Subject: Electric slide table for our bench machines

We build small assembly and test machines. Their short strokes run on air, and more and more of our customers have none. We need an electric slide table with its motor built in, about 1,500 a year. It carries or presses small workpieces and runs from a separate controller.

It must move 50 mm and carry 4 kg, level or upright, with up to 0.3 g of acceleration. The load's centre of mass may lie 40 mm ahead of the front tool face. We press with 90 N at up to 20 mm/s, and travel at 100 mm/s against 55 N. The supply is 24 V DC, 10 W per axis. Lost motion on reversal should stay under 0.1 mm. If power fails on an upright axis, the load may run to the end of its travel, but the slide must survive that either way up.

The nest is 130 mm long with the slide drawn in, and 70 mm wide. The top tool face must stand 38 mm above the mounting face. Please stay under 0.8 kg. Two leads may leave on one long side; they must not move with the table, and must stand a 30 N tug.

Our tooling is fixed:
- Top: six M5 in two rows 40 mm apart, at 28, 58.5 and 107.5 mm behind the front tool face.
- Front: M5 at 19.8 mm height, 20 mm either side of centre, and one on centre at 32.4 mm.
- Base: two M6 threads from below, or M5 bolts from above, 55 mm apart on the centreline. Two 4 mm dowels lie between them, 10.5 and 45.5 mm behind the front bolt.

The machines stand indoors, dry, at 5 to 40 °C.

A precision machining shop will make it. It can pay for small, simple tools only, and one fitter assembles with hand tools. We aim at a works cost of 350 euros.

The designer's answer:

## What the email fixes

The hardest upright case is 4 kg plus about 0.24 kg of moving parts at 1.3 g: 4.24 × 9.81 × 1.3 = 54 N. Spinning up the rotor takes about 0.0025 N m more, worth 8 N, so the motor must give at least 62 N, over the 55 N rating. Pressing needs 90 N, but slowly. A load hung 40 mm ahead of the front face bends the guide. The 38 mm height and the rows of tool holes are fixed, so the table is at least about 50 mm wide.

## Fitting a motor under a 38 mm table

A low guide block and the table over it take 16.5 mm, which leaves 21.5 mm below the rail. A 20 mm square motor fits; the next frame, 28 mm, does not.

| Motor position | At the brief's limits | Result |
|---|---|---|
| In line with the screw | motor and encoder 60, bearings 10, nut 15, travel 51, end plate 8.5: 144.5 mm before any coupling | over 130 mm |
| Under the screw | motor 20, nut 13, guide and table 16.5: 49.5 mm | over 38 mm |
| Outside, beside a 50 mm body | 50 + 20 + about 3 for a cover: 73 mm | over 70 mm |
| Inside the body, beside the screw | 62 mm wide, 116.5 mm long | chosen |

The motor enters through a window in one long side. The pushing rod runs in a 19 mm bore on the other side. Between them stands a solid spine, 17 mm wide, that carries the rail and the mounting bolts. The price is thin metal over and under the motor: 0.9 mm of roof and 1.0 mm of floor.

## From 0.028 N m to 90 N

The price aim decides for a stepper of a common frame size, with its shaft and rear face machined to order for an encoder, rather than a small servo. It holds 0.04 N m; I count on 0.7 of that when running, 0.028 N m.

| Drive | Force from 0.028 N m | Result |
|---|---|---|
| Toothed belt straight to the table, 5.1 mm pulley radius | 5.5 N | far short |
| Plain screw, 2 mm lead, 1.25:1, about 40 % efficient | 44 N | short |
| Ball screw, 2 mm lead, 1:1, 87 % | 77 N | short |
| Ball screw, 2 mm lead, 1.25:1 | 96 N | chosen |

At 100 mm/s the screw turns at 3,000 rpm and the motor at 3,750 rpm. There 55 N needs 0.016 N m and an estimated 20 V of the 24, so a higher ratio would buy force where voltage is short. The power limit also rules out the plain screw: 5.5 W of output at 40 % is already 14 W.

Bought GT2 pulleys of 16 and 20 teeth and a 110 mm belt suit 37 mm between the axes. At 90 N the screw needs 0.033 N m, a pull of 5.2 N at 6.4 mm radius. With 4 N set in each run, the slack side stays tight. An eccentric cam pushes the motor plate outward to set this, and two screws in slots lock it.

## Carrying the screw

Two angular contact bearings, 4 × 13 × 5, sit back to back against a shoulder in the body. They are ground for a light preload, so a locknut sets them without measuring. The outer rings stand 0.6 mm proud of their seat, so the retainer always meets the rings and never the floor. When the table presses outward, the reaction pushes the screw rearward into this retainer. Its two M3 screws at 0.3 N m give about 0.3 / (0.2 × 0.003) = 500 N each, well above 90 N. The screw's front tip is free.

## Letting rail and screw disagree

One wide block on an 18 mm rail carries all moments. The block is 46 mm long over its seals; with 51 mm of travel it uses 97 of the rail's 104 mm. The hanging load gives 4 × 9.81 × 0.131 m = 5.1 N m at the block, against an estimated 18 N m static capacity.

Rail and screw can't be made exactly parallel, so the rod doesn't bolt hard to the end plate. A flanged bush leaves the plate's 2 mm web 0.25 mm of radial and 0.03 mm of axial play. A 2.5 mm pin in a 3 mm notch keeps the rod from turning. At 7 mm radius its 0.5 mm of play is 0.071 rad, or 0.023 mm of travel. An acetal ring guides the rod's inner end.

## Where a runaway load lands

The ball screw runs back when power fails, and there is no brake.

- **End plate down:** a dog under the table meets a 14 mm polyurethane buffer on a lug of the body. I estimate 1.6 J after friction, a squeeze of 5.5 mm and 650 N. The dog's root sees 650 × 3.15 / 100 mm³ = 20 MPa. The buffer lies 18.7 mm off the centreline, so the blow also twists the block with up to 650 × 0.0187 = 12 N m. The squeeze carries the block's seal 1 mm past the rail's end and the nut 2 mm past the screw's tip. Their makers must show that no balls come out, or rail and screw must reach further forward.
- **End plate up:** the nut meets a 3 mm rubber cushion, and 1 mm later the end plate meets a steel stop. The cushion suits an overrun at full speed, but takes only about 0.25 J before the steel meets: a fall of 0.25 / (4.24 × 9.81) = 6 mm. Before release, this inner stop must absorb the full 1.6 J, and a better cushion alone won't do. Squeezed like the outer buffer, it needs 5.5 mm beyond home. There the end plate has 3.5 mm to the body, the nut 3 mm to its shoulder, the block 2.5 mm to the rail's end and the rod's plug only 1.5 mm to the screw's tip. A stop within 1.5 mm would take 1.6 / 0.0015 = 1,070 N on average; on the rod, 16.5 mm off the centreline, that twists the block with 18 N m, all that it is estimated to hold. Still to be worked out are the buffer and new places for home, block, nut and screw tip, within the 13.5 mm of length that the nest leaves free. The model doesn't have this stop yet and still shows the 3 mm cushion and steel stop.

## Position and leads

A magnet on the motor's second shaft end faces a sensor board, whose chip isn't in the model yet. The encoder is incremental, so the controller homes on the cushion and then the index pulse. The magnet is a 150 °C grade, because it sits on the motor. Both leads leave the window and stay with the body. A ferrule on the encoder lead bears on a wall in the cap; the motor's lead is moulded into a bush in its bell.

## Pieces, materials and processes

A steel body would add about 0.4 kg and break the mass limit, so the large pieces are aluminium. At 1,500 a year two extrusion dies pay, since they give the long shapes; casting tools would break the tooling limit.

| Pieces | Material | Process and what it asks |
|---|---|---|
| Body, table | aluminium 6063-T6 | extruded, sawn, milled, anodised; constant section with local cuts |
| End plate | aluminium 6061-T6 | milled from flat bar in two set-ups |
| Rod | aluminium 6061-T6 | turned from tube, hard anodised |
| Rear cover | aluminium 5052-H32 | laser-cut, countersunk |
| Bearing retainer; motor plate | stainless 304; steel S355, zinc plated | laser-cut; holes near edges drilled |
| Rod plug, floating bush, spacer, home stop, tension cam | stainless 303 | turned |
| Guide ring; magnet holder | acetal; brass | turned |
| Encoder base | aluminium 6061-T6 | turned, then milled |
| Buffer; encoder cap | TPU 95 A; PBT-GF30 | moulded in small two-plate tools, with draft |
| Rear cushion | NBR | die-cut from strip |
| Encoder board | FR4 | etched and reflowed |
| Rail and block, ball screw, bearings, motor, pulleys, belt, magnet, standoffs, made-up leads with plugs, fixings | mixed | bought |

## One fitter, hand tools

1. Fit rail, buffer and block, then bearings, retainer and cushion.
2. Push in the screw with nut, ring, rod and plug from the front; fit spacer and locknut at the rear.
3. Build the encoder on the motor, and put the motor in through the window.
4. Fit the motor's pulley, then the belt together with the screw's pulley. Each pulley has one flange, on opposite sides of the belt, so the belt slips on from the rear. Set the cam and lock the plate.
5. Close the rear cover and fit the home stop, table, end plate, bush and rod screw.

With the table fully home, M5 mounting bolts pass through table and rail, the rear one also through the block. The belt is reached behind the rear cover. Grease goes in through the plug's thread with the rod screw out.

## Check against the email

| Target | Verdict |
|---|---|
| 50 mm stroke | met: 51 mm between soft stops |
| 4 kg at 0.3 g, upright | not shown: 62 N with the rotor, against 55 N, before guide friction; work out the torque up to 3,750 rpm, and order a faster winding if it falls short |
| 90 N at 20 mm/s | to be tested: 96 N calculated, only 6 % spare before guide friction; the maker's torque curve must first bear out the factor 0.7 |
| 55 N at 100 mm/s on 24 V | to be tested; about 20 V estimated |
| 10 W | to be tested: 6.3 W at the shaft at 100 mm/s, and up to 6.2 W in the windings with 1 A in both phases, so the controller must cut the current at speed |
| Load 40 mm ahead | 5.1 N m against an estimated 18; to be tested |
| Lost motion under 0.1 mm | to be tested: joint 0.05 at worst, pin 0.023, nut 0.02, belt 0.005, so 0.098 mm; if it measures more, the nut needs larger balls |
| Survives power failure | end plate down: open until the balls are shown to stay in, then to be tested, buffer and guide block alike; end plate up: missed for falls over about 6 mm, needs the new inner stop |
| 130 × 70 mm nest | met: 116.5 × 62 mm |
| 38 mm tool height, all fixings | met: 38 mm; top M5 at 28, 58.5 and 107.5 mm, front M5 at 19.8 and 32.4 mm, base bolts 55 mm apart, dowels at 10.5 and 45.5 mm |
| Under 0.8 kg | about 0.7 kg estimated; to be weighed |
| Fixed leads, 30 N tug | fixed: met, both leave the body on one long side; tug: to be tested |
| Dry, 5 to 40 °C | dry use suits it, though window and rod gap are open to dust; motor heat to be tested |
| Small tools, one fitter | met: two extrusion dies, two small moulds, one rule die and some drill jigs; hand assembly |
| 350 euros | not costed, quotes for parts and machining still to be had; the stepper, the bought belt drive and the extruded sections serve it |

design.py (build123d, millimetres) builds the pieces and their assembly, and ends with product, the parts list, where each made piece names the folder of its shop programs. Its other words: bodies: what moves as one, the first standing still; joins: how the copies of a body hold; joints: a tree, each at 0 in the pose drawn; stops: copies that meet at the end of a range; couples: gears, screws, belts and cables; cables: drawn only; order: each copy with the way it comes from, and how far; show: about six seconds of the product at work; stands: false if it is held, hung or bolted down; mounted: what a wall, door or bench holds; carries: the load of its use; yearly: how many are made in a year; spec: the ratings, loads, sizes and flows of such a product; drives: what moves each axis; tools: tool points with their payload; unit: two parts of one bought reducer or screw; tolerances: datums, sizes and fits that matter, by piece. Part 1 of 2:

FILE: design.py
"""Electric slide table, 50 mm stroke: a stepper in the body drives a ball screw by a belt, and the screw's rod pushes the table."""
import math

from build123d import *


# Travel
STROKE, OVERTRAVEL = 50, 0.5
TRAVEL = STROKE + 2 * OVERTRAVEL
OUT = 32.5
LEAD = 2

# Metric threads: pitch, clearance hole, and the heads' diameter, height and key
PITCH = {1.6: 0.35, 2: 0.4, 2.5: 0.45, 3: 0.5, 4: 0.7, 5: 0.8, 6: 1}
CLEAR = {1.6: 1.8, 2: 2.4, 3: 3.4, 4: 4.2, 5: 5.5}
CAP_HEAD = {3: (5.5, 3, 2.5), 5: (8.5, 5, 4)}
LOW_HEAD = (7, 2.8, 2.5)
BUTTON_HEAD = {3: (5.7, 1.65, 2)}
PAN_HEAD = {1.6: (3.2, 1.3), 2: (4, 1.6)}
SUNK_HEAD = {2: (4.48, 1.3), 3: (6.72, 2)}
SMALL_SCREW_D, MOTOR_SCREW_D, BLOCK_SCREW_D, ROD_SCREW_D = 1.6, 2, 3, 4
SET_D, SET_L, SET_KEY = 2.5, 3, 1.3  # the pulleys' ISO 4026 set screws
POINT = 118  # drill point angle
EDGE = 0.3  # lead-in and broken edge
SLIP = 0.02  # play of a close fit
REAM_STOCK, REAM_ROOM = 0.2, 0.8  # a reamer's pilot hole is this much smaller and deeper

# Body: x = 0 at its front face, z = 0 at its mounting face
BODY_L, BODY_W, DECK_Z = 103, 62, 22.5
DATUM_H, DATUM_STEP = 7, 0.3  # a raised datum strip runs along the foot of each side
WALL_Y = BODY_W / 2 - DATUM_STEP
SHOULDER_Z, RIDGE_Z = 25, 27.5
RIDGE_OUT, RIDGE_IN = 28.2, 27
LEDGE_OUT, LEDGE_IN, LEDGE_Z, DECK_Y = 25, 23.5, 24.5, 21.7
NOSE_CHAMFER = 0.8
WINDOW_X, WINDOW_L, WINDOW_H, WINDOW_R = 21.5, 72, 20.6, 3.5
WINDOW_FLOOR = -10
ROD_Y, ROD_Z = 16.5, 10.5
MOTOR_X, MOTOR_Y, MOTOR_Z = 87, -20.5, 11.3
BORE_D = 19
BORE_L, BORE_END_D, BORE_END_L = 76.5, 18.5, 1  # the bore's last step holds the rear cushion
SHOULDER_D, SHOULDER_T = 11, 1.3  # the wall that takes the screw's thrust
BEARING_BORE, BEARING_D, BEARING_W, INNER_RING_D = 4, 13, 5, 6.9  # seat for a pair of 724 angular contact bearings, H7
BEARING_X = BORE_L + SHOULDER_T
BEARING_END = BEARING_X + 2 * BEARING_W
PINCH = 0.6  # the outer rings stand proud of their seat, so that the retainer clamps even the narrowest matched pair of ISO 492
WELL_FLOOR = BEARING_END - PINCH
BELT_FLOOR = MOTOR_X + 0.75  # it carries the tension cam
MOTOR_WELL_R = 9
SCREW_WELL_R, SCREW_WELL_L, SCREW_WELL_Y = 8.8, 26, 15.7
CHANNEL_FLOOR, CHANNEL_ROOF = 3, 17.5  # the belt's way between the wells, open to the rear; its roof takes the last rail screw
CHANNEL_Z, CHANNEL_H = (CHANNEL_FLOOR + CHANNEL_ROOF) / 2, CHANNEL_ROOF - CHANNEL_FLOOR
TONGUE_ROOM_Y, TONGUE_ROOM_H, TONGUE_ROOM_R = -2.6, 16.4, 3.1
MOUNT_D, MOUNT_BORE, MOUNT_THREAD, MOUNT_SINK = 6, 5.1, 10, 5.3  # M6 from below, or an M5 bolt from above
LOCATE_D, LOCATE_DEPTH, LOCATE_XS, LOCATE_SLOT = 4, 4, (34.5, 69.5), 2  # hole and slot for ISO 8734 dowels
KEY_HOLE_D, KEY_HOLE_DEPTH = 3, 4  # the hexagon key's way through the far wall to the screw pulley's set screws
COVER_T = 1.5
COVER_HOLES = [(side * 27.5, MOTOR_Z + up * 8.3) for side in (-1, 1) for up in (-1, 1)]
STOP_Y, STOP_Z, STOP_D, STOP_T, STOP_HEAD_DOWN = -18, 20, 9, 2.5, 0.1
STOP_SINK_D = SUNK_HEAD[3][0] + 2 * STOP_HEAD_DOWN  # for an ISO 10642 M3 head
HOME_GAP = 1  # at home the nut meets the rear cushion, and the end plate is this far from the steel stop
HOME_X = -STOP_T - HOME_GAP

# Outer stop, in a lane along the far side of the block: a dog under the table meets a buffer that stands on a lug of the body.
# A run-back of 4 kg over the whole stroke, 1.6 J, shortens the buffer by 5.5 at 650 N.
LANE_Y, LANE_W, LUG_L, DOG_L, DOG_GAP = 18.7, 6, 10, 10, 0.5
BUFFER_H, BUFFER_L, BUFFER_R, BUFFER_DRAFT = 5, 14, 0.5, 0.5
STEM_D, STEM_L, STEM_GRIP = 2.5, 5, 0.3
BULGE_W, BULGE_L, BULGE_R = 12, 18, 3  # room for the squeezed buffer
BUFFER_Z, LUG_TOP, DOG_FOOT = DECK_Z + BUFFER_H / 2, DECK_Z + BUFFER_H, DECK_Z + DOG_GAP
DOG_X = LUG_L + BUFFER_L + TRAVEL - HOME_X  # from the table's front edge

# Guide: a wide miniature profile rail, size 9
RAIL_X, RAIL_L, RAIL_W, RAIL_H, RAIL_Z = 0.5, 104, 18, 6, 21.5
RAIL_PLAY = 0.1  # of the groove that it lies in
TRACK_DOWN, TRACK_H, TRACK_DEPTH = 1.9, 1.8, 0.7
RAIL_HOLE_XS = [9.5 + 30 * k for k in range(4)]
RAIL_HOLE_D, RAIL_SINK_D, RAIL_SINK = 3.5, 6, 4
BLOCK_W, BLOCK_L, BLOCK_TOP, BLOCK_GAP, BLOCK_PLAY = 30, 34, 11, 1.9, 0.1
BLOCK_CAP_L, BLOCK_SEAL_L, BLOCK_THREAD = 5, 1, 4
BLOCK_ALONG, BLOCK_ACROSS = 24, 21
SEAL_SCREW_L, SEAL_THREAD, SEAL_HOLES = 9, 4, [(side * 12, 5) for side in (-1, 1)]  # M1.6

# Table: x = 0 at its front edge, heights from the mounting face
TABLE_L, TABLE_W, TABLE_TOP, TABLE_FOOT = 107.5, 50, 38, 28.4
RELIEF_W, RELIEF_DEPTH = 31, 0.5
RELIEF_Z = TABLE_TOP - RELIEF_DEPTH
SEAT_Z, SEAT_W = RAIL_Z + BLOCK_TOP, BLOCK_W + 0.15  # the channel that sits on the block; its far flank is set against it
TOOL_D, ROW_Y, TOOL_XS = 5, 20, (19.5, 50, 99)  # M5
SPARE_X, SPARE_D = 35, 6.5
SPARE_DEPTH = 6  # counterbores for M3 screws
BLOCK_X, BLOCK_SINK_D, BLOCK_SINK = 82.5, 6.5, 3.2
ACCESS_D, ACCESS_XS = 9.5, (BLOCK_X - 55, BLOCK_X)
MOUNT_XS = [x + HOME_X for x in ACCESS_XS]
BLOCK_HOLES = [(BLOCK_X + a * BLOCK_ALONG / 2, b * BLOCK_ACROSS / 2) for a in (-1, 1) for b in (-1, 1)]
TOOL_HOLES = [(x, side * ROW_Y) for side in (-1, 1) for x in TOOL_XS]
TABLE_X = HOME_X - OUT

# End plate: x = 0 at its rear face
PLATE_T, PLATE_FOOT, PLATE_CORNER = 8.5, 1.5, 0.6
FIX_Z, NOTCH_R, NOTCH_DEPTH = 33.2, 5, 5
FIX_HOLES = [(side * ROW_Y, FIX_Z) for side in (-1, 1)]
FACE_HOLES = [(-ROW_Y, 19.8), (0, 32.4), (ROW_Y, 19.8)]
ROD_SINK_D, ROD_SINK = 9.5, 6.5
DOWEL_D, DOWEL_L, DOWEL_DEPTH, DOWEL_PLAY = 2.5, 6, 3.2, 0.03  # ISO 2338 pins between plate and table
DOWEL_HOLES = [(side * 10, (SEAT_Z + RELIEF_Z) / 2) for side in (-1, 1)]

# Floating joint: the rod screw clamps a flanged bush to the rod's plug, and the end plate's web lies free between the two
FLOAT_RADIAL, FLOAT_AXIAL = 0.25, 0.03  # the rod may lie this far off the hole's axis, and 3 mrad askew
WEB_BAND, BUSH_BAND = 0.011, 0.009  # plus or minus, on the web and on the bush's sleeve
BUSH_D, BUSH_FLANGE_D, BUSH_FLANGE_T, LAND_H = 6.4, 9, 1, 0.3
BUSH_HOLE, BUSH_L = BUSH_D + 2 * FLOAT_RADIAL, PLATE_T - ROD_SINK + FLOAT_AXIAL
KEY_PIN_R, KEY_PIN_DEPTH = 7, 4  # an ISO 2338 pin in a notch of the plug keeps rod and nut from turning
KEY_NOTCH_W = DOWEL_D + 2 * FLOAT_RADIAL

# Tapped blind holes (thread, depth of the thread, depth of the drilled hole)
RAIL_TAP, STOP_TAP, FIX_TAP = (3, 7, 8.5), (3, 6.5, 8), (5, 10, 12.5)
COVER_TAP, RETAINER_TAP, TONGUE_TAP, CAM_TAP = (2, 5.5, 7), (3, 6.2, 7.2), (3, 5.5, 6.5), (3, 4, 4.8)
COVER_DRILL_THROUGH = 12  # on the motor's side the cover's holes run out into the window

# Rod and ball screw
ROD_D = 18
ROD_BORE, ROD_THREAD, ROD_PITCH, ROD_THREAD_L = 11, 12, 1, 7.5  # M12 x 1 at both ends
PLUG_D, PLUG_T, PLUG_FLATS, PLUG_L, PLUG_NECK_D, PLUG_NECK_L = 17, 2.5, 15, 8.5, 10.6, 1.5
PLUG_SINK_D, PLUG_SINK = 7, 2.5  # room for the screw's tip; the screw is greased through the plug's thread
ROD_FLATS, ROD_FLATS_L = 16, 6  # a spanner holds the rod while nut and plug are tightened
RING_SEAT_D, RING_L, RING_PLAY = 15.5, 5, 0.15
NUT_NOSE_L, NUT_D, NUT_BODY_L, NUT_FLANGE_T, NUT_FLATS = 6, 13, 6.5, 2.5, 16
NUT_L = NUT_NOSE_L + NUT_BODY_L + NUT_FLANGE_T
CUSHION_T, CUSHION_D, CUSHION_BORE = 3, 18.3, 12.3  # an overrun at full speed, 50 mJ, squeezes it by 0.7 at 320 N
NUT_HOME = BORE_L - CUSHION_T - NUT_L  # the nut's front face with the table at home
ROD_L = NUT_HOME + NUT_NOSE_L + NUT_BODY_L - HOME_X - PLUG_T
SCREW_D, SCREW_COLLAR_D, TIP_X = 6, 6.8, 4  # the tip is free
TIP_KEY, TIP_KEY_DEPTH = 2.5, 3  # a hexagon key through the plug holds the screw while the locknut is tightened
SPACER_D, SPACER_L = 6.5, 1.2
LOCK_X, LOCK_PITCH, LOCKNUT_FLATS, LOCKNUT_T = BEARING_END + SPACER_L, 0.5, 7, 3.2  # ISO 4032 M4 x 0.5
DRIVE_X, DRIVE_D, DRIVE_FLAT = 92.6, 3, 0.3  # the screw's end that carries the pulley, with two flats
RETAINER_T, RETAINER_D, RETAINER_BORE, RETAINER_PITCH, RETAINER_EAR_R = 2.5, 17, 10.5, 18, 2.9  # its screws take 0.3 N m, in turns
SHAFT_FLAT, LOOSE = 0.5, 0.1  # the motor shaft's flats, and the play of a loose ring
JOURNAL_HOLE = BEARING_BORE + LOOSE
GUIDE_RING = (BORE_D - RING_PLAY, RING_SEAT_D + RING_PLAY, RING_L - RING_PLAY)  # outside, bore, length

# Belt drive: GT2 belt and pulleys. Each pulley has one flange, the motor's ahead of the belt and the screw's behind it, so the belt slips on from the rear
BELT_PITCH, BELT_TEETH, BELT_W, BELT_BACK, BELT_LAND = 2, 55, 4, 0.38, 0.25
BELT_TOOTH = [(0.2, 0.7), (0.5, 0.42), (0.63, 0)]
MOTOR_TEETH, SCREW_TEETH = 16, 20
GROOVE_DEPTH, GROOVE_MOUTH, GROOVE_FLOOR, GROOVE_R = 0.75, 1.3, 1.12, 0.5
HUB_D, HUB_L, FLANGE_T, PULLEY_W, MOTOR_FLANGE_D, SCREW_FLANGE_D = 10, 3.6, 0.6, 5, 13, 16
PULLEY_L = HUB_L + FLANGE_T + PULLEY_W
HUB_X, DRIVE_END = 88.8, DRIVE_X + PULLEY_L
BELT_X = (HUB_X + DRIVE_END) / 2
CENTRES = math.hypot(ROD_Y - MOTOR_Y, ROD_Z - MOTOR_Z)
BELT_SLOPE = math.degrees(math.atan2(ROD_Z - MOTOR_Z, ROD_Y - MOTOR_Y))

# Motor: NEMA 8; z = 0 at its flange, the shaft toward +z
FRAME, FRONT_BELL_L, STACK_L, REAR_BELL_L = 20, 6.5, 24, 8.5
MOTOR_L = FRONT_BELL_L + STACK_L + REAR_BELL_L
FRAME_R, STACK_CHAMFER, FLANGE_PITCH, FLANGE_THREAD = 1.5, 1.5, 16, 2.5
TIE_ROOM, TIE_HEAD_D, TIE_HEAD_H = 4.2, 3.5, 1.3
PILOT_D, PILOT_H, SHAFT_D, SHAFT_L, REAR_SHAFT_L, REAR_BOSS_H = 15, 1.5, 4, 10.5, 3.7, 0.6
ROTOR_D, AIR_GAP, YOKE_D, POLES, POLE_W, SHOE_T, SHOE_GAP = 10, 0.1, 17, 8, 1.6, 0.7, 1.2
ROTOR_MAGNET_D, ROTOR_MAGNET_T, ROTOR_SLEEVE_D = 9, 2, 5.4
COIL_END, COIL_T, COIL_IN, COIL_OUT = 1.5, 1.2, 5.9, 8.1
MOTOR_BEARING_D, MOTOR_BEARING_W = 9, 4
LEAD_BUSH_W, LEAD_BUSH_L, LEAD_BUSH_T = 10.4, 5.7, 1.4
MOTOR_PLATE_T = 2  # leaves the flange's M2 x 4 screws 0.5 short of their holes' floor
MOTOR_PLATE_BORE, MOTOR_PLATE_HOLE = 15.3, 2.2  # for the NEMA 8 flange
MOTOR_PLATE_H = WINDOW_H - 0.2  # it slides between the window's floor and roof, which set the motor's height
TONGUE_W, TONGUE_REACH, TONGUE_R = 16, 17.2, 2.9
TONGUE_SCREW_Y, TONGUE_PITCH, TENSION_TRAVEL = -6.7, 6, 0.8
TONGUE_HOLES = [(TONGUE_SCREW_Y, MOTOR_Z + up * TONGUE_PITCH / 2) for up in (-1, 1)]
CAM_D, CAM_H, CAM_THROW, CAM_KEY, CAM_KEY_DEPTH = 6, 3, 0.5, 2, 1.8  # an eccentric head pushes the tongue outward and tightens the belt
CAM_STUD_L, CAM_NECK_D, CAM_NECK_L, CAM_LIFT = 3.5, 2.3, 0.9, 0.3  # it stands clear of the floor, free to turn either way
CAM_Y = MOTOR_Y + TONGUE_REACH + CAM_D / 2
RETAINER_HOLES = [(ROD_Y + side * RETAINER_PITCH / 2, ROD_Z) for side in (-1, 1)]

# Encoder: z = 0 on the motor's rear face, z away from the motor, the lead toward -y
ENCODER_TURN = 15  # its lead leaves a little upward
BASE_D, BASE_T, NECK_D, NECK_L = 19.6, 3.7, 18.2, 2.3
NOTCH_W, NOTCH_DEEP, NOTCH_TURN = 1.5, 1, -7  # a notch across collar and neck, beside the lead
RIM_GAP = 0.3  # the cap's rim stands clear, so that its posts seat on the standoffs
SPIGOT_D, SPIGOT_L, BASE_BORE, BASE_SLOT_W, ENCODER_PCD = 16.6, 3.2, 9.2, 8, 12.4
BASE_L = BASE_T + NECK_L + SPIGOT_L
BASE_TAP, BELL_THREAD = (2, 4, 5), 4.8
PEG_D, PEG_H, PEG_PLAY, PEGS = 1.5, 0.8, 0.05, [(side * 5.6, -3.7) for side in (-1, 1)]  # they centre and clock the board
STANDOFF_FLATS, STANDOFF_L, STANDOFF_STUD, STANDOFF_THREAD = 3, 8, 4, 5  # M2; they clamp the board to the base
HOLDER_Z, HOLDER_D, HOLDER_L, MAGNET_D, MAGNET_T, GLUE_GAP = 0.9, 8, 5.5, 6, 2.5, 0.05
BOARD_D, BOARD_T, BOARD_HOLE = 16.6, 1, 2.2
WIRE_Y, WIRE_PITCH, WIRE_HOLE, CORE_D = 5.4, 1.27, 0.6, 0.8
WIRES = [((k - 2.5) * WIRE_PITCH, WIRE_Y) for k in range(6)] + [(side * 3.35, 3.9) for side in (-1, 1)]  # supply, A and B; then the index pair
CAP_D, CAP_L, CAP_WALL, CAP_R, DRAFT = 19.4, 15, 1.2, 1, 1
POST_D, POST_SINK_D, POST_SINK, CAP_INSIDE_R = 6, 4.3, 1.7, 0.3
CAP_Z = BASE_T + NECK_L
POST_Z = SPIGOT_L + BOARD_T + STANDOFF_L  # from the cap's rim
OUTLET_Z, OUTLET_W = 9.5, 7.6  # from the cap's rim
GROMMET_OUT = 10.2
FERRULE_FLATS, FERRULE_L, FERRULE_Y = 8.2, 4, -6.6  # a ferrule, crimped on the lead's jacket, bears on a flat wall in the cap
RIB_T, RIB_GAP = 0.8, 0.1  # a rib behind the ferrule takes a push
JACKET_END = FERRULE_Y + FERRULE_L

# Leads
ENCODER_LEAD_D, MOTOR_LEAD_D = 6.5, 5.5
MOTOR_PLUG_AT, ENCODER_PLUG_AT, PLUG_TURN = (18, -130), (-7, -150), -20
HOUSING_L, HOUSING_H, HOUSING_GRIP, CONTACT_PITCH = 18, 9, 4, 3

LOW = (Align.CENTER, Align.CENTER, Align.MIN)
HIGH = (Align.CENTER, Align.CENTER, Align.MAX)


def facing(normal, at, points):
    """Places for holes in a face square to an axis, each with its z out of the metal."""
    k = [abs(v) for v in normal].index(1)
    return Locations(*[Plane(origin=(*p[:k], at, *p[k:]), z_dir=normal).location for p in points])


def turned(outline):
    """A solid of revolution about z, from (diameter, z) points."""
    with BuildPart() as solid:
        with BuildSketch(Plane.XZ):
            with BuildLine():
                Polyline([(d / 2, z) for d, z in outline], close=True)
            make_face()
        revolve(axis=Axis.Z)
    return solid.part


def core(d):
    """The tap drill of a coarse thread."""
    return {5: 4.2}.get(d, round(d - PITCH[d], 2))


def point(d):
    return d / 2 / math.tan(math.radians(POINT / 2))


def tapped(d, thread, drilled):
    """The room of a tapped blind hole, down from z = 0."""
    return turned([(0, 0), (d, 0), (d, -thread), (core(d), -thread), (core(d), -drilled), (0, -drilled - point(core(d)))])


def reamed(d, depth, fit=0):
    """The room of a blind dowel hole; its pilot hole runs on below the reamer."""
    pilot, end = d - REAM_STOCK, -depth - REAM_ROOM
    return turned([(0, 0), (d + EDGE, 0), (d + fit, -EDGE / 2), (d + fit, -depth), (pilot, -depth), (pilot, end), (0, end - point(pilot))])


def mirrored(half):
    return half + [(-y, z) for y, z in reversed(half)]


def pulley_d(teeth):
    """The diameter over a pulley's teeth."""
    return teeth * BELT_PITCH / math.pi - 2 * BELT_LAND


def body_outline(foot=0):
    return mirrored([(BODY_W / 2, foot), (BODY_W / 2, DATUM_H), (WALL_Y, DATUM_H + DATUM_STEP), (WALL_Y, SHOULDER_Z), (RIDGE_OUT, RIDGE_Z),
                     (RIDGE_IN, RIDGE_Z), (LEDGE_OUT, LEDGE_Z), (LEDGE_IN, LEDGE_Z), (DECK_Y, DECK_Z)])


def nose_outline():
    """The line that the chamfer on the body's front follows: up each side and over its shoulder."""
    return mirrored([(BODY_W / 2, -5), (BODY_W / 2, SHOULDER_Z), (BODY_W / 2 - 8, SHOULDER_Z + 8)])


def table_outline(top=TABLE_TOP, seat=SEAT_Z, seat_w=SEAT_W):
    side = TABLE_W / 2
    return mirrored([(seat_w / 2, seat), (seat_w / 2, TABLE_FOOT + EDGE + (SEAT_W - seat_w) / 2), (SEAT_W / 2 + EDGE, TABLE_FOOT), (side - EDGE, TABLE_FOOT), (side, TABLE_FOOT + EDGE),
                     (side, TABLE_TOP - EDGE), (side - EDGE - (top - TABLE_TOP), top), (RELIEF_W / 2 + top - RELIEF_Z, top), (RELIEF_W / 2, RELIEF_Z)])


def make_body():
    with BuildPart() as nose:
        with BuildSketch(Plane.YZ):
            Polygon(*nose_outline(), align=None)
        extrude(amount=BODY_L)
        chamfer(nose.edges().group_by(Axis.X)[0], NOSE_CHAMFER)
    with BuildPart() as body:
        with BuildSketch(Plane.YZ):
            Polygon(*body_outline(), align=None)
            with Locations((0, RAIL_Z)):
                Rectangle(RAIL_W + RAIL_PLAY, RAIL_H, align=(Align.CENTER, Align.MIN), mode=Mode.SUBTRACT)
        extrude(amount=BODY_L)
        add(nose.part, mode=Mode.INTERSECT)
        # the buffer's lug, and behind it room for the buffer to bulge
        with Locations((LUG_L / 2, LANE_Y, DECK_Z)):
            Box(LUG_L, LANE_W, BUFFER_H, align=LOW)
        with facing((-1, 0, 0), 0, [(LANE_Y, BUFFER_Z)]):
            Hole(STEM_D / 2, LUG_L)
        with BuildSketch(Plane.XY.offset(DECK_Z)):
            with Locations((LUG_L + BULGE_L / 2, LANE_Y)):
                RectangleRounded(BULGE_L, BULGE_W, BULGE_R)
        extrude(amount=BUFFER_H, mode=Mode.SUBTRACT)
        # motor window
        with BuildSketch(Plane.XZ.offset(-WINDOW_FLOOR)):
            with Locations((WINDOW_X + WINDOW_L / 2, MOTOR_Z)):
                RectangleRounded(WINDOW_L, WINDOW_H, WINDOW_R)
        extrude(amount=BODY_W / 2, mode=Mode.SUBTRACT)
        # rod bore, thrust shoulder and bearing seat
        with Locations(Location((0, ROD_Y, ROD_Z), (0, 90, 0))):
            add(turned([(0, 0), (BORE_D + 2 * EDGE, 0), (BORE_D, EDGE), (BORE_D, BORE_L - BORE_END_L), (BORE_END_D, BORE_L - BORE_END_L), (BORE_END_D, BORE_L),
                        (SHOULDER_D, BORE_L), (SHOULDER_D, BEARING_X), (BEARING_D, BEARING_X), (BEARING_D, WELL_FLOOR - EDGE),
                        (BEARING_D + 2 * EDGE, WELL_FLOOR), (0, WELL_FLOOR)]), mode=Mode.SUBTRACT)
        # belt case, deeper under the retainer and behind the motor
        with BuildSketch(Plane.YZ.offset(WELL_FLOOR)):
            with Locations((SCREW_WELL_Y, ROD_Z)):
                SlotOverall(SCREW_WELL_L, 2 * SCREW_WELL_R)
        extrude(amount=BODY_L - WELL_FLOOR, mode=Mode.SUBTRACT)
        with BuildSketch(Plane.YZ.offset(BELT_FLOOR)):
            with Locations(((MOTOR_Y + ROD_Y) / 2, CHANNEL_Z)):
                Rectangle(ROD_Y - MOTOR_Y, CHANNEL_H)
        extrude(amount=BODY_L - BELT_FLOOR, mode=Mode.SUBTRACT)
        with BuildSketch(Plane.YZ.offset(MOTOR_X)):
            with Locations((MOTOR_Y, MOTOR_Z)):
                Circle(MOTOR_WELL_R)
            with Locations(((MOTOR_Y + TONGUE_ROOM_Y) / 2, MOTOR_Z)):
                RectangleRounded(TONGUE_ROOM_Y - MOTOR_Y, TONGUE_ROOM_H, TONGUE_ROOM_R)
        extrude(amount=BODY_L - MOTOR_X, mode=Mode.SUBTRACT)
        # from the rear
        with facing((1, 0, 0), BODY_L, [p for p in COVER_HOLES if p[0] > 0]):
            add(tapped(*COVER_TAP), mode=Mode.SUBTRACT)
        with facing((1, 0, 0), BODY_L, [p for p in COVER_HOLES if p[0] < 0]):
            add(tapped(*COVER_TAP[:2], COVER_DRILL_THROUGH), mode=Mode.SUBTRACT)
        with facing((1, 0, 0), WELL_FLOOR, RETAINER_HOLES):
            add(tapped(*RETAINER_TAP), mode=Mode.SUBTRACT)
        with facing((1, 0, 0), MOTOR_X, TONGUE_HOLES):
            add(tapped(*TONGUE_TAP), mode=Mode.SUBTRACT)
        with facing((1, 0, 0), BELT_FLOOR, [(CAM_Y, MOTOR_Z)]):
            add(tapped(*CAM_TAP), mode=Mode.SUBTRACT)
        # from the far side
        with facing((0, 1, 0), WALL_Y, [(DRIVE_END - HUB_L / 2, ROD_Z)]):
            Hole(KEY_HOLE_D / 2, KEY_HOLE_DEPTH)
        # from the front
        with facing((-1, 0, 0), 0, [(STOP_Y, STOP_Z)]):
            add(tapped(*STOP_TAP), mode=Mode.SUBTRACT)
        # from above: rail screws and mounting bolts
        with Locations(*[(x, 0, RAIL_Z) for x in RAIL_HOLE_XS]):
            add(tapped(*RAIL_TAP), mode=Mode.SUBTRACT)
        with Locations(*[(x, 0, RAIL_Z) for x in MOUNT_XS]):
            CounterBoreHole(MOUNT_BORE / 2, ACCESS_D / 2, MOUNT_SINK)
        # from below
        with Locations(*[(x, 0, 0) for x in MOUNT_XS]):
            Cylinder(MOUNT_D / 2, MOUNT_THREAD, align=LOW, mode=Mode.SUBTRACT)
        with facing((0, 0, -1), 0, [(LOCATE_XS[0], 0)]):
            add(reamed(LOCATE_D, LOCATE_DEPTH), mode=Mode.SUBTRACT)
        with BuildSketch():
            with Locations((LOCATE_XS[1], 0)):
                SlotCenterToCenter(LOCATE_SLOT, LOCATE_D)
        extrude(amount=LOCATE_DEPTH, mode=Mode.SUBTRACT)
    return body.part


def make_table():
    with BuildPart() as table:
        with BuildSketch(Plane.YZ):
            Polygon(*table_outline(), align=None)
        extrude(amount=TABLE_L)
        with Locations((DOG_X + DOG_L / 2, LANE_Y, DOG_FOOT)):
            Box(DOG_L, LANE_W, TABLE_FOOT - DOG_FOOT, align=LOW)
        with Locations(*[(x, y, TABLE_TOP) for x, y in TOOL_HOLES]):
            CounterSinkHole(TOOL_D / 2, (TOOL_D + EDGE) / 2, counter_sink_angle=90)
        with Locations(*[(SPARE_X, side * ROW_Y, TABLE_TOP) for side in (-1, 1)]):
            CounterBoreHole(CLEAR[3] / 2, SPARE_D / 2, SPARE_DEPTH)
        with Locations(*[(x, 0, RELIEF_Z) for x in ACCESS_XS]):
            CounterSinkHole(ACCESS_D / 2, (ACCESS_D + EDGE) / 2, counter_sink_angle=90)
        with Locations(*[(x, y, RELIEF_Z) for x, y in BLOCK_HOLES]):
            CounterBoreHole(CLEAR[3] / 2, BLOCK_SINK_D / 2, BLOCK_SINK)
        with facing((-1, 0, 0), 0, FIX_HOLES):
            add(tapped(*FIX_TAP), mode=Mode.SUBTRACT)
        with facing((-1, 0, 0), 0, DOWEL_HOLES):
            add(reamed(DOWEL_D, DOWEL_DEPTH, -SLIP), mode=Mode.SUBTRACT)
    return table.part


def make_end_plate():
    with BuildPart() as plate:
        with BuildSketch(Plane.YZ) as blank:
            with Locations((0, PLATE_FOOT)):
                Rectangle(TABLE_W, RELIEF_Z - PLATE_FOOT, align=(Align.CENTER, Align.MIN))
            chamfer(blank.vertices(), PLATE_CORNER)
        extrude(amount=-PLATE_T)
        chamfer(plate.edges().group_by(Axis.X)[0] + plate.edges().group_by(Axis.X)[-1], EDGE)
        # the fixing screws' heads lie in notches that are open at the corners
        with BuildSketch(Plane.YZ.offset(-PLATE_T)):
            with Locations(*[(y + math.copysign(NOTCH_R, y), z + NOTCH_R) for y, z in FIX_HOLES]):
                RectangleRounded(4 * NOTCH_R, 4 * NOTCH_R, NOTCH_R)
        extrude(amount=NOTCH_DEPTH, mode=Mode.SUBTRACT)
        with facing((-1, 0, 0), -PLATE_T, FIX_HOLES):
            Hole(CLEAR[5] / 2)
        with facing((-1, 0, 0), -PLATE_T, FACE_HOLES):
            CounterSinkHole(TOOL_D / 2, (TOOL_D + EDGE) / 2, counter_sink_angle=90)
        with facing((-1, 0, 0), -PLATE_T, [(ROD_Y, ROD_Z)]):
            CounterBoreHole(BUSH_HOLE / 2, ROD_SINK_D / 2, ROD_SINK)
            CounterSinkHole(ROD_SINK_D / 2, ROD_SINK_D / 2 + EDGE, ROD_SINK, 90)
        with facing((1, 0, 0), 0, [(ROD_Y - KEY_PIN_R, ROD_Z)]):
            add(reamed(DOWEL_D, KEY_PIN_DEPTH, -SLIP), mode=Mode.SUBTRACT)
        with facing((1, 0, 0), 0, DOWEL_HOLES):
            add(reamed(DOWEL_D, DOWEL_DEPTH, DOWEL_PLAY), mode=Mode.SUBTRACT)
    return plate.part


def make_rear_cover():
    with BuildPart() as cover:
        with BuildSketch():
            Polygon(*body_outline(foot=EDGE), align=None)
            with Locations((0, RAIL_Z - EDGE)):
                Rectangle(RAIL_W + 2 * EDGE, RAIL_H, align=(Align.CENTER, Align.MIN), mode=Mode.SUBTRACT)
        extrude(amount=COVER_T)
        with Locations(*[(y, z, COVER_T) for y, z in COVER_HOLES]):
            CounterSinkHole(CLEAR[2] / 2, SUNK_HEAD[2][0] / 2, counter_sink_angle=90)
    return cover.part


def make_home_stop():
    with BuildPart() as stop:
        Cylinder(STOP_D / 2, STOP_T, align=LOW)
        chamfer(stop.edges().filter_by(GeomType.CIRCLE), EDGE)
        with Locations((0, 0, STOP_T)):
            CounterSinkHole(CLEAR[3] / 2, STOP_SINK_D / 2, counter_sink_angle=90)
    return stop.part


def make_rod():
    with BuildPart() as rod:
        Cylinder(ROD_D / 2, ROD_L - RING_L, align=LOW)
        Cylinder(RING_SEAT_D / 2, ROD_L, align=LOW)
        rims = rod.edges().filter_by(GeomType.CIRCLE).sort_by(Axis.Z)
        chamfer([rims[0], rims[-1]], EDGE)
        with GridLocations(ROD_D + ROD_FLATS, 1, 2, 1):
            Box(ROD_D, ROD_D, ROD_FLATS_L, align=LOW, mode=Mode.SUBTRACT)
        Hole(ROD_BORE / 2)
        Cylinder(ROD_THREAD / 2, ROD_THREAD_L, align=LOW, mode=Mode.SUBTRACT)
        with Locations((0, 0, ROD_L)):
            Cylinder(ROD_THREAD / 2, NUT_BODY_L + ROD_THREAD_L, align=HIGH, mode=Mode.SUBTRACT)
            CounterSinkHole(NUT_D / 2, NUT_D / 2 + EDGE, NUT_BODY_L + EDGE, 90)
    return rod.part


def make_rod_plug():
    with BuildPart() as plug:
        Cylinder(ROD_SINK_D / 2, PLUG_T, align=LOW)  # only this land meets the end plate
        with BuildSketch(Plane.XY.offset(LAND_H)):
            Circle(PLUG_D / 2)
            Rectangle(PLUG_FLATS, PLUG_D, mode=Mode.INTERSECT)
            SlotCenterPoint((0, -PLUG_D / 2), (0, -KEY_PIN_R), KEY_NOTCH_W, mode=Mode.SUBTRACT)
        extrude(amount=PLUG_T - LAND_H)
        with Locations((0, 0, PLUG_T)):
            Cylinder(PLUG_NECK_D / 2, PLUG_NECK_L, align=LOW)
        with Locations((0, 0, PLUG_T + PLUG_NECK_L)):
            Cylinder(ROD_THREAD / 2, PLUG_L - PLUG_T - PLUG_NECK_L, align=LOW)
        chamfer(plug.edges().group_by(Axis.Z)[-1], (ROD_THREAD - PLUG_NECK_D) / 2)
        with Locations((0, 0, PLUG_L)):
            CounterBoreHole(ROD_SCREW_D / 2, PLUG_SINK_D / 2, PLUG_SINK)
    return plug.part


def make_floating_bush():
    with BuildPart() as bush:
        Cylinder(BUSH_D / 2, BUSH_L, align=LOW)
        chamfer(bush.edges().group_by(Axis.Z)[0], EDGE)
        with Locations((0, 0, BUSH_L)):
            Cylinder(BUSH_FLANGE_D / 2, BUSH_FLANGE_T, align=LOW)
        Hole(CLEAR[ROD_SCREW_D] / 2)
    return bush.part


def make_buffer():
    """It stands on z = 0, with its stem below."""
    with BuildPart() as buffer:
        with BuildSketch():
            RectangleRounded(BUFFER_H, LANE_W, BUFFER_R)
        extrude(amount=BUFFER_L, taper=BUFFER_DRAFT)
        Cylinder((STEM_D + STEM_GRIP) / 2, STEM_L, align=HIGH)
        chamfer(buffer.edges().group_by(Axis.Z)[0], BUFFER_R)
    return buffer.part


def ring(outside, bore, length, edge=0):
    with BuildPart() as piece:
        Cylinder(outside / 2, length, align=LOW)
        if edge:
            chamfer(piece.edges().filter_by(GeomType.CIRCLE), edge)
        Hole(bore / 2)
    return piece.part


def make_guide_ring():
    return ring(*GUIDE_RING, EDGE)


def make_rear_cushion():
    return ring(CUSHION_D, CUSHION_BORE, CUSHION_T)


def make_spacer():
    return ring(SPACER_D, JOURNAL_HOLE, SPACER_L)


def make_bearing_retainer():
    with BuildPart() as retainer:
        with BuildSketch():
            Circle(RETAINER_D / 2)
            SlotCenterToCenter(RETAINER_PITCH, 2 * RETAINER_EAR_R, rotation=90)
            Circle(RETAINER_BORE / 2, mode=Mode.SUBTRACT)
            with GridLocations(1, RETAINER_PITCH, 1, 2):
                Circle(CLEAR[RETAINER_TAP[0]] / 2, mode=Mode.SUBTRACT)
        extrude(amount=RETAINER_T)
    return retainer.part


def make_motor_plate():
    with BuildPart() as plate:
        with BuildSketch():
            RectangleRounded(MOTOR_PLATE_H, FRAME, FRAME_R)
            RectangleRounded(TONGUE_W, TONGUE_REACH, TONGUE_R, align=(Align.CENTER, Align.MIN))
            Circle(MOTOR_PLATE_BORE / 2, mode=Mode.SUBTRACT)  # for the NEMA 8 pilot
            with GridLocations(FLANGE_PITCH, FLANGE_PITCH, 2, 2):
                Circle(MOTOR_PLATE_HOLE / 2, mode=Mode.SUBTRACT)
            with Locations((0, TONGUE_SCREW_Y - MOTOR_Y)):
                with GridLocations(TONGUE_PITCH, 1, 2, 1):
                    SlotCenterToCenter(TENSION_TRAVEL, CLEAR[3], rotation=90, mode=Mode.SUBTRACT)
        extrude(amount=MOTOR_PLATE_T)
    return plate.part


def make_tension_cam():
    """The head stands on z = 0, off the stud's axis toward +x."""
    with BuildPart() as cam:
        add(turned([(0, 0), (CAM_NECK_D, 0), (CAM_NECK_D, -CAM_NECK_L), (CAM_TAP[0], -CAM_NECK_L)] + shank(CAM_TAP[0], CAM_STUD_L)))
        with Locations((CAM_THROW, 0)):
            Cylinder(CAM_D / 2, CAM_H, align=LOW)
        with BuildSketch(Plane.XY.offset(CAM_H)):
            with Locations((CAM_THROW, 0)):
                RegularPolygon(CAM_KEY / 2, 6, major_radius=False)
        extrude(amount=-CAM_KEY_DEPTH, mode=Mode.SUBTRACT)
    return cam.part


def make_encoder_base():
    with BuildPart() as base:
        Cylinder(BASE_D / 2, BASE_T, align=LOW)
        Cylinder(NECK_D / 2, CAP_Z - RIM_GAP, align=LOW)
        Cylinder(SPIGOT_D / 2, BASE_L, align=LOW)
        rims = base.edges().filter_by(GeomType.CIRCLE).sort_by(Axis.Z)
        chamfer([rims[0], rims[-1]], EDGE)
        Hole(BASE_BORE / 2)
        # a slot makes room for the sensor and the heads of the two screws into the motor
        with Locations((0, 0, CAP_Z)):
            Box(BASE_SLOT_W, BASE_D, SPIGOT_L, align=LOW, mode=Mode.SUBTRACT)
        with GridLocations(1, ENCODER_PCD, 1, 2):
            Hole(CLEAR[SMALL_SCREW_D] / 2)
        with Locations((0, 0, BASE_L)):
            with GridLocations(ENCODER_PCD, 1, 2, 1):
                add(tapped(*BASE_TAP), mode=Mode.SUBTRACT)
            with Locations(*PEGS):
                Cylinder(PEG_D / 2, PEG_H, align=LOW)
        with BuildSketch():
            with PolarLocations(BASE_D / 2, 1, NOTCH_TURN - 90):
                SlotOverall(2 * NOTCH_DEEP, NOTCH_W)
        extrude(amount=CAP_Z, mode=Mode.SUBTRACT)
    return base.part


def make_magnet_holder():
    with BuildPart() as holder:
        Cylinder(HOLDER_D / 2, HOLDER_L, align=LOW)
        with Locations((0, 0, HOLDER_L)):
            CounterBoreHole((SHAFT_D + SLIP) / 2, (MAGNET_D + 2 * GLUE_GAP) / 2, MAGNET_T)
    return holder.part


def make_encoder_board():
    with BuildPart() as board:
        with BuildSketch():
            Circle(BOARD_D / 2)
            with GridLocations(ENCODER_PCD, 1, 2, 1):
                Circle(BOARD_HOLE / 2, mode=Mode.SUBTRACT)
            with Locations(*PEGS):
                Circle((PEG_D + PEG_PLAY) / 2, mode=Mode.SUBTRACT)
            with Locations(*WIRES):
                Circle(WIRE_HOLE / 2, mode=Mode.SUBTRACT)
        extrude(amount=BOARD_T)
    return board.part


def taper(length):
    """What the draft takes from a radius over a length."""
    return length * math.tan(math.radians(DRAFT))


def cap_skin():
    """The cap's outer body; the rim lies on z = 0."""
    with BuildPart() as skin:
        Cone(CAP_D / 2, CAP_D / 2 - taper(CAP_L), CAP_L, align=LOW)
        fillet(skin.edges().group_by(Axis.Z)[-1], CAP_R)
    return skin.part


def cap_outlet():
    """The lead's slot, open toward the rim."""
    r = OUTLET_W / 2
    with BuildPart() as outlet:
        with BuildSketch(Plane.XZ.offset(-FERRULE_Y)):
            with BuildLine():
                Polyline((r, OUTLET_Z), (r + 3 * taper(OUTLET_Z), 0), (-r - 3 * taper(OUTLET_Z), 0), (-r, OUTLET_Z))
                ThreePointArc((-r, OUTLET_Z), (0, OUTLET_Z + r), (r, OUTLET_Z))
            make_face()
        extrude(amount=CAP_D / 2)
    return outlet.part


def cap_room():
    """The room inside the cap. From its roof hang two posts, the wall ahead of the ferrule and the rib behind it."""
    roof, above_board, r = CAP_L - CAP_WALL, SPIGOT_L + BOARD_T + EDGE, CAP_D / 2 - CAP_WALL
    with BuildPart() as room:
        Cone(r, r - taper(roof), roof, align=LOW)
        with BuildSketch(Plane.XY.offset(POST_Z)):
            with GridLocations(ENCODER_PCD + POST_D, 1, 2, 1):
                SlotCenterToCenter(POST_D, POST_D)
        extrude(amount=roof - POST_Z, mode=Mode.SUBTRACT)
        with Locations((0, JACKET_END + RIB_GAP + RIB_T / 2, POST_Z)):
            Box(ENCODER_PCD, RIB_T, roof - POST_Z, align=LOW, mode=Mode.SUBTRACT)
        with BuildSketch(Plane.YZ):
            Polygon((FERRULE_Y, roof), (-CAP_D / 2, roof), (-CAP_D / 2, above_board), (FERRULE_Y - taper(roof - above_board), above_board), align=None)
        extrude(amount=CAP_D / 2, both=True, mode=Mode.SUBTRACT)
        fillet(room.edges().group_by(Axis.Z)[-1], CAP_INSIDE_R)
    return room.part


def cap_holes():
    seat, hole = CAP_L - POST_SINK, CLEAR[BASE_TAP[0]]
    with BuildPart() as holes:
        with GridLocations(ENCODER_PCD, 1, 2, 1):
            add(turned([(0, POST_Z), (hole, POST_Z), (hole + 2 * taper(seat - POST_Z), seat), (POST_SINK_D, seat), (POST_SINK_D + 2 * taper(POST_SINK), CAP_L), (0, CAP_L)]))
    return holes.part


def make_encoder_cap():
    with BuildPart() as cap:
        add(cap_skin())
        add(cap_room(), mode=Mode.SUBTRACT)
        add(cap_holes(), mode=Mode.SUBTRACT)
        add(cap_outlet(), mode=Mode.SUBTRACT)
    return cap.part


# Bought units

def rail_section(play):
    w, track = RAIL_W / 2 + play, RAIL_H - TRACK_DOWN
    return mirrored([(w, 0), (w, track - TRACK_H / 2 + play), (w - TRACK_DEPTH, track - TRACK_H / 6 + play), (w - TRACK_DEPTH, track + TRACK_H / 6 - play),
                     (w, track + TRACK_H / 2 - play), (w, RAIL_H - EDGE + play), (w - EDGE, RAIL_H + play)])


def make_rail():
    with BuildPart() as rail:
        with BuildSketch(Plane.YZ):
            Polygon(*rail_section(0), align=None)
        extrude(amount=RAIL_L)
        with Locations(*[(x - RAIL_X, 0, RAIL_H) for x in RAIL_HOLE_XS]):
            CounterBoreHole(RAIL_HOLE_D / 2, RAIL_SINK_D / 2, RAIL_SINK)
        with Locations(*[(x - RAIL_X, 0, RAIL_H) for x in MOUNT_XS]):
            Hole(ACCESS_D / 2)  # the mounting bolts pass here
    return rail.part


def saddle(length, inset):
    """A length of the guide block's section, astride the rail."""
    with BuildPart() as piece:
        with BuildSketch(Plane.YZ):
            with Locations((0, BLOCK_GAP)):
                RectangleRounded(BLOCK_W - 2 * inset, BLOCK_TOP - BLOCK_GAP - inset, EDGE + inset, align=(Align.CENTER, Align.MIN))
            Polygon(*rail_section(BLOCK_PLAY), align=None, mode=Mode.SUBTRACT)
        extrude(amount=length / 2, both=True)
    return piece.part


def make_guide_block():
    with BuildPart() as block:
        add(saddle(BLOCK_L, 0))
        with Locations((0, 0, BLOCK_TOP)):
            Hole(ACCESS_D / 2)
            with GridLocations(BLOCK_ALONG, BLOCK_ACROSS, 2, 2):
                Cylinder(BLOCK_SCREW_D / 2, BLOCK_THREAD, align=HIGH, mode=Mode.SUBTRACT)
        for end in (-1, 1):
            with facing((end, 0, 0), end * BLOCK_L / 2, SEAL_HOLES):
                Hole(SMALL_SCREW_D / 2, SEAL_THREAD)
    return block.part


def make_block_cap():
    """The cap that turns the balls round, with its end seal toward +x."""
    with BuildPart() as cap:
        add(saddle(BLOCK_CAP_L, EDGE))
        with Locations(((BLOCK_CAP_L + BLOCK_SEAL_L) / 2, 0, 0)):
            add(saddle(BLOCK_SEAL_L, 2 * EDGE))
        with facing((1, 0, 0), 0, SEAL_HOLES):
            Hole(CLEAR[SMALL_SCREW_D] / 2)
    return cap.part


def make_ball_screw():
    """z = 0 lies at the body's front face."""
    with BuildPart() as screw:
        add(turned([(0, TIP_X), (SCREW_D - 2 * EDGE, TIP_X), (SCREW_D, TIP_X + EDGE), (SCREW_D, BORE_L), (SCREW_COLLAR_D, BORE_L), (SCREW_COLLAR_D, BEARING_X),
                    (BEARING_BORE, BEARING_X), (BEARING_BORE, DRIVE_X - EDGE), (BEARING_BORE - 2 * EDGE, DRIVE_X), (DRIVE_D, DRIVE_X),
                    (DRIVE_D, DRIVE_END - EDGE), (DRIVE_D - 2 * EDGE, DRIVE_END), (0, DRIVE_END)]))
        with Locations((0, 0, DRIVE_END)):
            with PolarLocations(DRIVE_D / 2, 2, 0, 180):
                Box(2 * DRIVE_FLAT, DRIVE_D, HUB_L, align=HIGH, mode=Mode.SUBTRACT)
        with BuildSketch(Plane.XY.offset(TIP_X)):
            RegularPolygon(TIP_KEY / 2, 6, major_radius=False)
        extrude(amount=TIP_KEY_DEPTH, mode=Mode.SUBTRACT)
    return screw.part


def make_ball_nut():
    with BuildPart() as nut:
        Cylinder(ROD_THREAD / 2, NUT_NOSE_L, align=LOW)
        chamfer(nut.edges().group_by(Axis.Z)[0], 2 * EDGE)
        with Locations((0, 0, NUT_NOSE_L)):
            Cylinder(NUT_D / 2 - SLIP, NUT_BODY_L, align=LOW)
        with BuildSketch(Plane.XY.offset(NUT_L - NUT_FLANGE_T)):
            Circle(ROD_D / 2)
            Rectangle(ROD_D, NUT_FLATS, mode=Mode.INTERSECT)
        extrude(amount=NUT_FLANGE_T)
        Hole(SCREW_D / 2 + 0.1)
    return nut.part


def make_inner_ring():
    return ring(INNER_RING_D, BEARING_BORE, BEARING_W)


def make_outer_ring():
    return ring(BEARING_D, INNER_RING_D + 0.1, BEARING_W, 0.2)


def pulley(teeth, first, bore, flange):
    """z = 0 lies at the hub's end; the first groove lies that many degrees from +x, and the set screws point along +x and -y."""
    with BuildSketch() as groove:
        Polygon((0, GROOVE_MOUTH / 2), (-GROOVE_DEPTH, GROOVE_FLOOR / 2), (-GROOVE_DEPTH, -GROOVE_FLOOR / 2), (0, -GROOVE_MOUTH / 2), align=None)
        fillet(groove.vertices().sort_by(Axis.X)[:2], GROOVE_R)
        Rectangle(GROOVE_DEPTH, GROOVE_MOUTH, align=(Align.MIN, Align.CENTER))
    with BuildPart() as wheel:
        with BuildSketch(Plane.XY.offset(PULLEY_L)):
            Circle(pulley_d(teeth) / 2)
            with PolarLocations(pulley_d(teeth) / 2, teeth, first):
                add(groove.sketch, mode=Mode.SUBTRACT)
        extrude(amount=-PULLEY_W)
        Cylinder(HUB_D / 2, HUB_L, align=LOW)
        with Locations((0, 0, HUB_L)):
            Cylinder(flange / 2, FLANGE_T, align=LOW)
        with Locations(Location((0, 0, 0), (180, 0, 0)), (0, 0, PULLEY_L)):
            CounterSinkHole((bore + SLIP) / 2, (bore + EDGE) / 2, counter_sink_angle=90)
        with Locations(Location((0, 0, HUB_L / 2), (0, 90, 0)), Location((0, 0, HUB_L / 2), (90, 0, 0))):
            Cylinder(SET_D / 2, HUB_D, align=LOW, mode=Mode.SUBTRACT)
    return wheel.part


def make_motor_pulley():
    return pulley(MOTOR_TEETH, 0, SHAFT_D, MOTOR_FLANGE_D)


def make_screw_pulley():
    return pulley(SCREW_TEETH, 180 / SCREW_TEETH, DRIVE_D, SCREW_FLANGE_D)


def belt_point(s, out):
    """The point that lies s along the belt from the top of the motor's pulley, and out from its pitch line; the screw's pulley lies toward +x."""
    r1, r2 = (n * BELT_PITCH / (2 * math.pi) for n in (MOTOR_TEETH, SCREW_TEETH))
    a = math.asin((r1 - r2) / CENTRES)
    run, wrap = CENTRES * math.cos(a), r2 * (math.pi - 2 * a)
    s %= 2 * run + wrap + r1 * (math.pi + 2 * a)
    if s < run:
        return (r1 + out) * math.sin(a) + s * math.cos(a), (r1 + out) * math.cos(a) - s * math.sin(a)
    if s < run + wrap:
        turn = math.pi / 2 - a - (s - run) / r2
        return CENTRES + (r2 + out) * math.cos(turn), (r2 + out) * math.sin(turn)
    s -= run + wrap
    if s < run:
        return CENTRES + (r2 + out) * math.sin(a) - s * math.cos(a), -(r2 + out) * math.cos(a) - s * math.sin(a)
    turn = a - math.pi / 2 - (s - run) / r1
    return (r1 + out) * math.cos(turn), (r1 + out) * math.sin(turn)


def make_belt():
    r1, r2 = (n * BELT_PITCH / (2 * math.pi) for n in (MOTOR_TEETH, SCREW_TEETH))
    a = math.asin((r1 - r2) / CENTRES)
    first = -r1 * (math.pi / 2 + a)
    pitch = (2 * CENTRES * math.cos(a) + r2 * (math.pi - 2 * a) - 2 * first) / BELT_TEETH
    tooth = [(-u, depth) for u, depth in reversed(BELT_TOOTH)] + BELT_TOOTH + [(pitch / 2, 0)]
    (x1, y1), (x2, y2) = belt_point(0, BELT_BACK), belt_point(CENTRES * math.cos(a), BELT_BACK)
    with BuildPart() as belt:
        with BuildSketch():
            with BuildLine():
                Line((x1, y1), (x2, y2))
                ThreePointArc((x2, y2), (CENTRES + r2 + BELT_BACK, 0), (x2, -y2))
                Line((x2, -y2), (x1, -y1))
                ThreePointArc((x1, -y1), (-r1 - BELT_BACK, 0), (x1, y1))
            make_face()
            Polygon(*[belt_point(first + k * pitch + u, -BELT_LAND - depth) for k in range(BELT_TEETH) for u, depth in tooth][::-1], align=None, mode=Mode.SUBTRACT)
        extrude(amount=BELT_W / 2, both=True)
    return belt.part


STACK_FRONT, STACK_REAR = -FRONT_BELL_L, -FRONT_BELL_L - STACK_L
BELL_ROOM = COIL_END + 0.5
TIE_L = MOTOR_L - TIE_HEAD_H - FLANGE_THREAD - 0.5
LEAD_Z = STACK_REAR - LEAD_BUSH_L / 2


def make_front_bell():
    with BuildPart() as bell:
        with BuildSketch():
            RectangleRounded(FRAME, FRAME, FRAME_R)
        extrude(amount=-FRONT_BELL_L)
        Cylinder(PILOT_D / 2, PILOT_H, align=LOW)
        Hole(SHAFT_D / 2 + 0.1)
        with GridLocations(FLANGE_PITCH, FLANGE_PITCH, 2, 2):
            Hole(MOTOR_SCREW_D / 2)
        with Locations((0, 0, STACK_FRONT)):
            Cylinder(YOKE_D / 2, BELL_ROOM, align=LOW, mode=Mode.SUBTRACT)
            Cylinder(MOTOR_BEARING_D / 2, BELL_ROOM + MOTOR_BEARING_W, align=LOW, mode=Mode.SUBTRACT)
    return bell.part

def make_rear_bell():
    with BuildPart() as bell:
        with BuildSketch(Plane.XY.offset(STACK_REAR)):
            RectangleRounded(FRAME, FRAME, FRAME_R)
        extrude(amount=-REAR_BELL_L)
        with Locations((0, 0, -MOTOR_L)):
            Cylinder(BASE_BORE / 2 - SLIP, REAR_BOSS_H, align=HIGH)
            with GridLocations(FRAME, FRAME, 2, 2):
                Box(2 * TIE_ROOM, 2 * TIE_ROOM, TIE_HEAD_H, align=LOW, mode=Mode.SUBTRACT)
            with PolarLocations(ENCODER_PCD / 2, 2, 90 - ENCODER_TURN):
                Cylinder(SMALL_SCREW_D / 2, BELL_THREAD, align=LOW, mode=Mode.SUBTRACT)
        Hole(SHAFT_D / 2 + 0.1, 2 * MOTOR_L)
        with GridLocations(FLANGE_PITCH, FLANGE_PITCH, 2, 2):
            Hole(MOTOR_SCREW_D / 2, MOTOR_L)
        with Locations((0, 0, STACK_REAR)):
            Cylinder(YOKE_D / 2, BELL_ROOM, align=HIGH, mode=Mode.SUBTRACT)
            Cylinder(MOTOR_BEARING_D / 2, BELL_ROOM + MOTOR_BEARING_W, align=HIGH, mode=Mode.SUBTRACT)
        with Locations((0, -FRAME / 2, LEAD_Z)):
            Box(LEAD_BUSH_W, 2 * LEAD_BUSH_T, LEAD_BUSH_L, mode=Mode.SUBTRACT)
    return bell.part


def make_stator():
    bore = ROTOR_D / 2 + AIR_GAP
    with BuildPart() as stator:
        with BuildSketch(Plane.XY.offset(STACK_REAR)) as lamination:
            Rectangle(FRAME, FRAME)
            chamfer(lamination.vertices(), STACK_CHAMFER)
            Circle(YOKE_D / 2, mode=Mode.SUBTRACT)
            Circle(bore + SHOE_T)
            with PolarLocations(0, POLES // 2, 0, 180):
                Rectangle(YOKE_D + 1, POLE_W)
            with PolarLocations(bore, POLES, 180 / POLES):
                Rectangle(3 * SHOE_T, SHOE_GAP, mode=Mode.SUBTRACT)
            Circle(bore, mode=Mode.SUBTRACT)
            with GridLocations(FLANGE_PITCH, FLANGE_PITCH, 2, 2):
                Circle(MOTOR_SCREW_D / 2, mode=Mode.SUBTRACT)
        extrude(amount=STACK_L)
    return stator.part


def make_coil():
    """One pole's winding, about the pole that points along +x."""
    with BuildPart() as coil:
        with BuildSketch(Plane.YZ.offset(COIL_IN)):
            with Locations((0, STACK_FRONT - STACK_L / 2)):
                RectangleRounded(POLE_W + 2 * COIL_T, STACK_L + 2 * COIL_END, COIL_END)
                Rectangle(POLE_W, STACK_L, mode=Mode.SUBTRACT)
        extrude(amount=COIL_OUT - COIL_IN)
    return coil.part


def make_rotor():
    with BuildPart() as rotor:
        with Locations((0, 0, SHAFT_L)):
            Cylinder(SHAFT_D / 2, SHAFT_L + MOTOR_L + REAR_SHAFT_L, align=HIGH)
        chamfer(rotor.edges().filter_by(GeomType.CIRCLE), EDGE)
        with Locations((0, 0, STACK_FRONT)):
            Cylinder(ROTOR_D / 2, STACK_L, align=HIGH)
        with Locations((0, 0, STACK_FRONT - STACK_L / 2)):  # the magnet lies between the two toothed cups
            Cylinder(ROTOR_D / 2, ROTOR_MAGNET_T, mode=Mode.SUBTRACT)
            Cylinder(ROTOR_MAGNET_D / 2, ROTOR_MAGNET_T)
            Cylinder(ROTOR_SLEEVE_D / 2, STACK_L + 2 * BELL_ROOM)
        with Locations((0, 0, SHAFT_L)):
            with PolarLocations(SHAFT_D / 2, 2, -90, 180):
                Box(2 * SHAFT_FLAT, SHAFT_D, SHAFT_L - PILOT_H - 0.5, align=HIGH, mode=Mode.SUBTRACT)
    return rotor.part


def make_motor_bearing():
    return ring(MOTOR_BEARING_D, SHAFT_D + 0.06, MOTOR_BEARING_W, 0.2)


def make_tie_screw():
    return pan_screw(2, TIE_L, (TIE_HEAD_D, TIE_HEAD_H))


def make_lead_bush():
    """The black bush in which the motor's lead is moulded."""
    with BuildPart() as bush:
        with Locations((0, LEAD_BUSH_T / 2 - FRAME / 2, LEAD_Z)):
            Box(LEAD_BUSH_W, LEAD_BUSH_T, LEAD_BUSH_L)
        with BuildSketch(Plane.XZ.offset(FRAME / 2)):
            with Locations((0, LEAD_Z)):
                Circle(LEAD_BUSH_L / 2 - 0.02)
        extrude(amount=0.4)
    return bush.part


def make_grommet():
    """Moulded onto the encoder's lead, up to the ferrule; it fills the cap's slot."""
    with BuildPart() as grommet:
        add(cap_outlet())
        Cylinder(GROMMET_OUT, CAP_L, align=LOW, mode=Mode.INTERSECT)
        Cylinder(CAP_D / 2 - CAP_WALL, SPIGOT_L + BOARD_T + EDGE, align=LOW, mode=Mode.SUBTRACT)
        with Locations(Location((0, 0, OUTLET_Z), (90, 0, 0))):
            Cylinder(ENCODER_LEAD_D / 2, CAP_D, align=LOW, mode=Mode.SUBTRACT)
    return grommet.part


def make_ferrule():
    with BuildPart() as ferrule:
        with BuildSketch(Plane.XZ.offset(-JACKET_END)):
            with Locations((0, OUTLET_Z)):
                RegularPolygon(FERRULE_FLATS / 2, 6, major_radius=False)
                Circle(ENCODER_LEAD_D / 2, mode=Mode.SUBTRACT)
        extrude(amount=FERRULE_L)
    return ferrule.part


def make_magnet():
    with BuildPart() as magnet:
        Cylinder(MAGNET_D / 2, MAGNET_T, align=LOW)
        chamfer(magnet.edges().filter_by(GeomType.CIRCLE), 0.15)
    return magnet.part


def housing(columns, lead_d):
    """A two-row crimp plug with a key and a latch; the lead comes in at y = 0, the mouth faces -y."""
    width = (columns + 1) * CONTACT_PITCH
    with BuildPart() as plug:
        Box(width, HOUSING_L, HOUSING_H, align=(Align.CENTER, Align.MAX, Align.MIN))
        fillet(plug.edges().filter_by(Axis.Y), 1)
        with BuildSketch(Plane.YZ):
            Polygon((-4, HOUSING_H), (-4, HOUSING_H + 2.5), (-14, HOUSING_H + 1.5), (-16, HOUSING_H), (-13, HOUSING_H), (-13, HOUSING_H + 0.6), (-6, HOUSING_H + 1.2), (-6, HOUSING_H), align=None)
        extrude(amount=CONTACT_PITCH / 2, both=True)
        with BuildSketch(Plane.XZ.offset(HOUSING_L)):
            with Locations((0, HOUSING_H / 2)):
                with GridLocations(CONTACT_PITCH, CONTACT_PITCH, columns, 2):
                    Rectangle(2, 2)
            with Locations((width / 2, HOUSING_H / 2)):
                Rectangle(1.6, 1.5)
        extrude(amount=-HOUSING_L / 2, mode=Mode.SUBTRACT)
        with Locations(Location((0, 0, HOUSING_H / 2), (90, 0, 0))):
            Cylinder(lead_d / 2, HOUSING_GRIP, align=LOW, mode=Mode.SUBTRACT)
    return plug.part


def make_motor_plug():
    return housing(2, MOTOR_LEAD_D)


def make_encoder_plug():
    return housing(5, ENCODER_LEAD_D)


# Standard parts

def shank(d, length):
    return [(d, -length + 0.12 * d), (0.76 * d, -length), (0, -length)]


def socket_screw(outline, top, key, depth):
    with BuildPart() as screw:
        add(turned(outline))
        with BuildSketch(Plane.XY.offset(top)):
            RegularPolygon(key / 2, 6, major_radius=False)
        extrude(amount=-depth, mode=Mode.SUBTRACT)
    return screw.part


def cap_screw(d, length, head=None):
    across, high, key = head or CAP_HEAD[d]
    return socket_screw([(0, high), (0.9 * across, high), (across, 0.9 * high), (across, 0), (d, 0)] + shank(d, length), high, key, 0.55 * high)
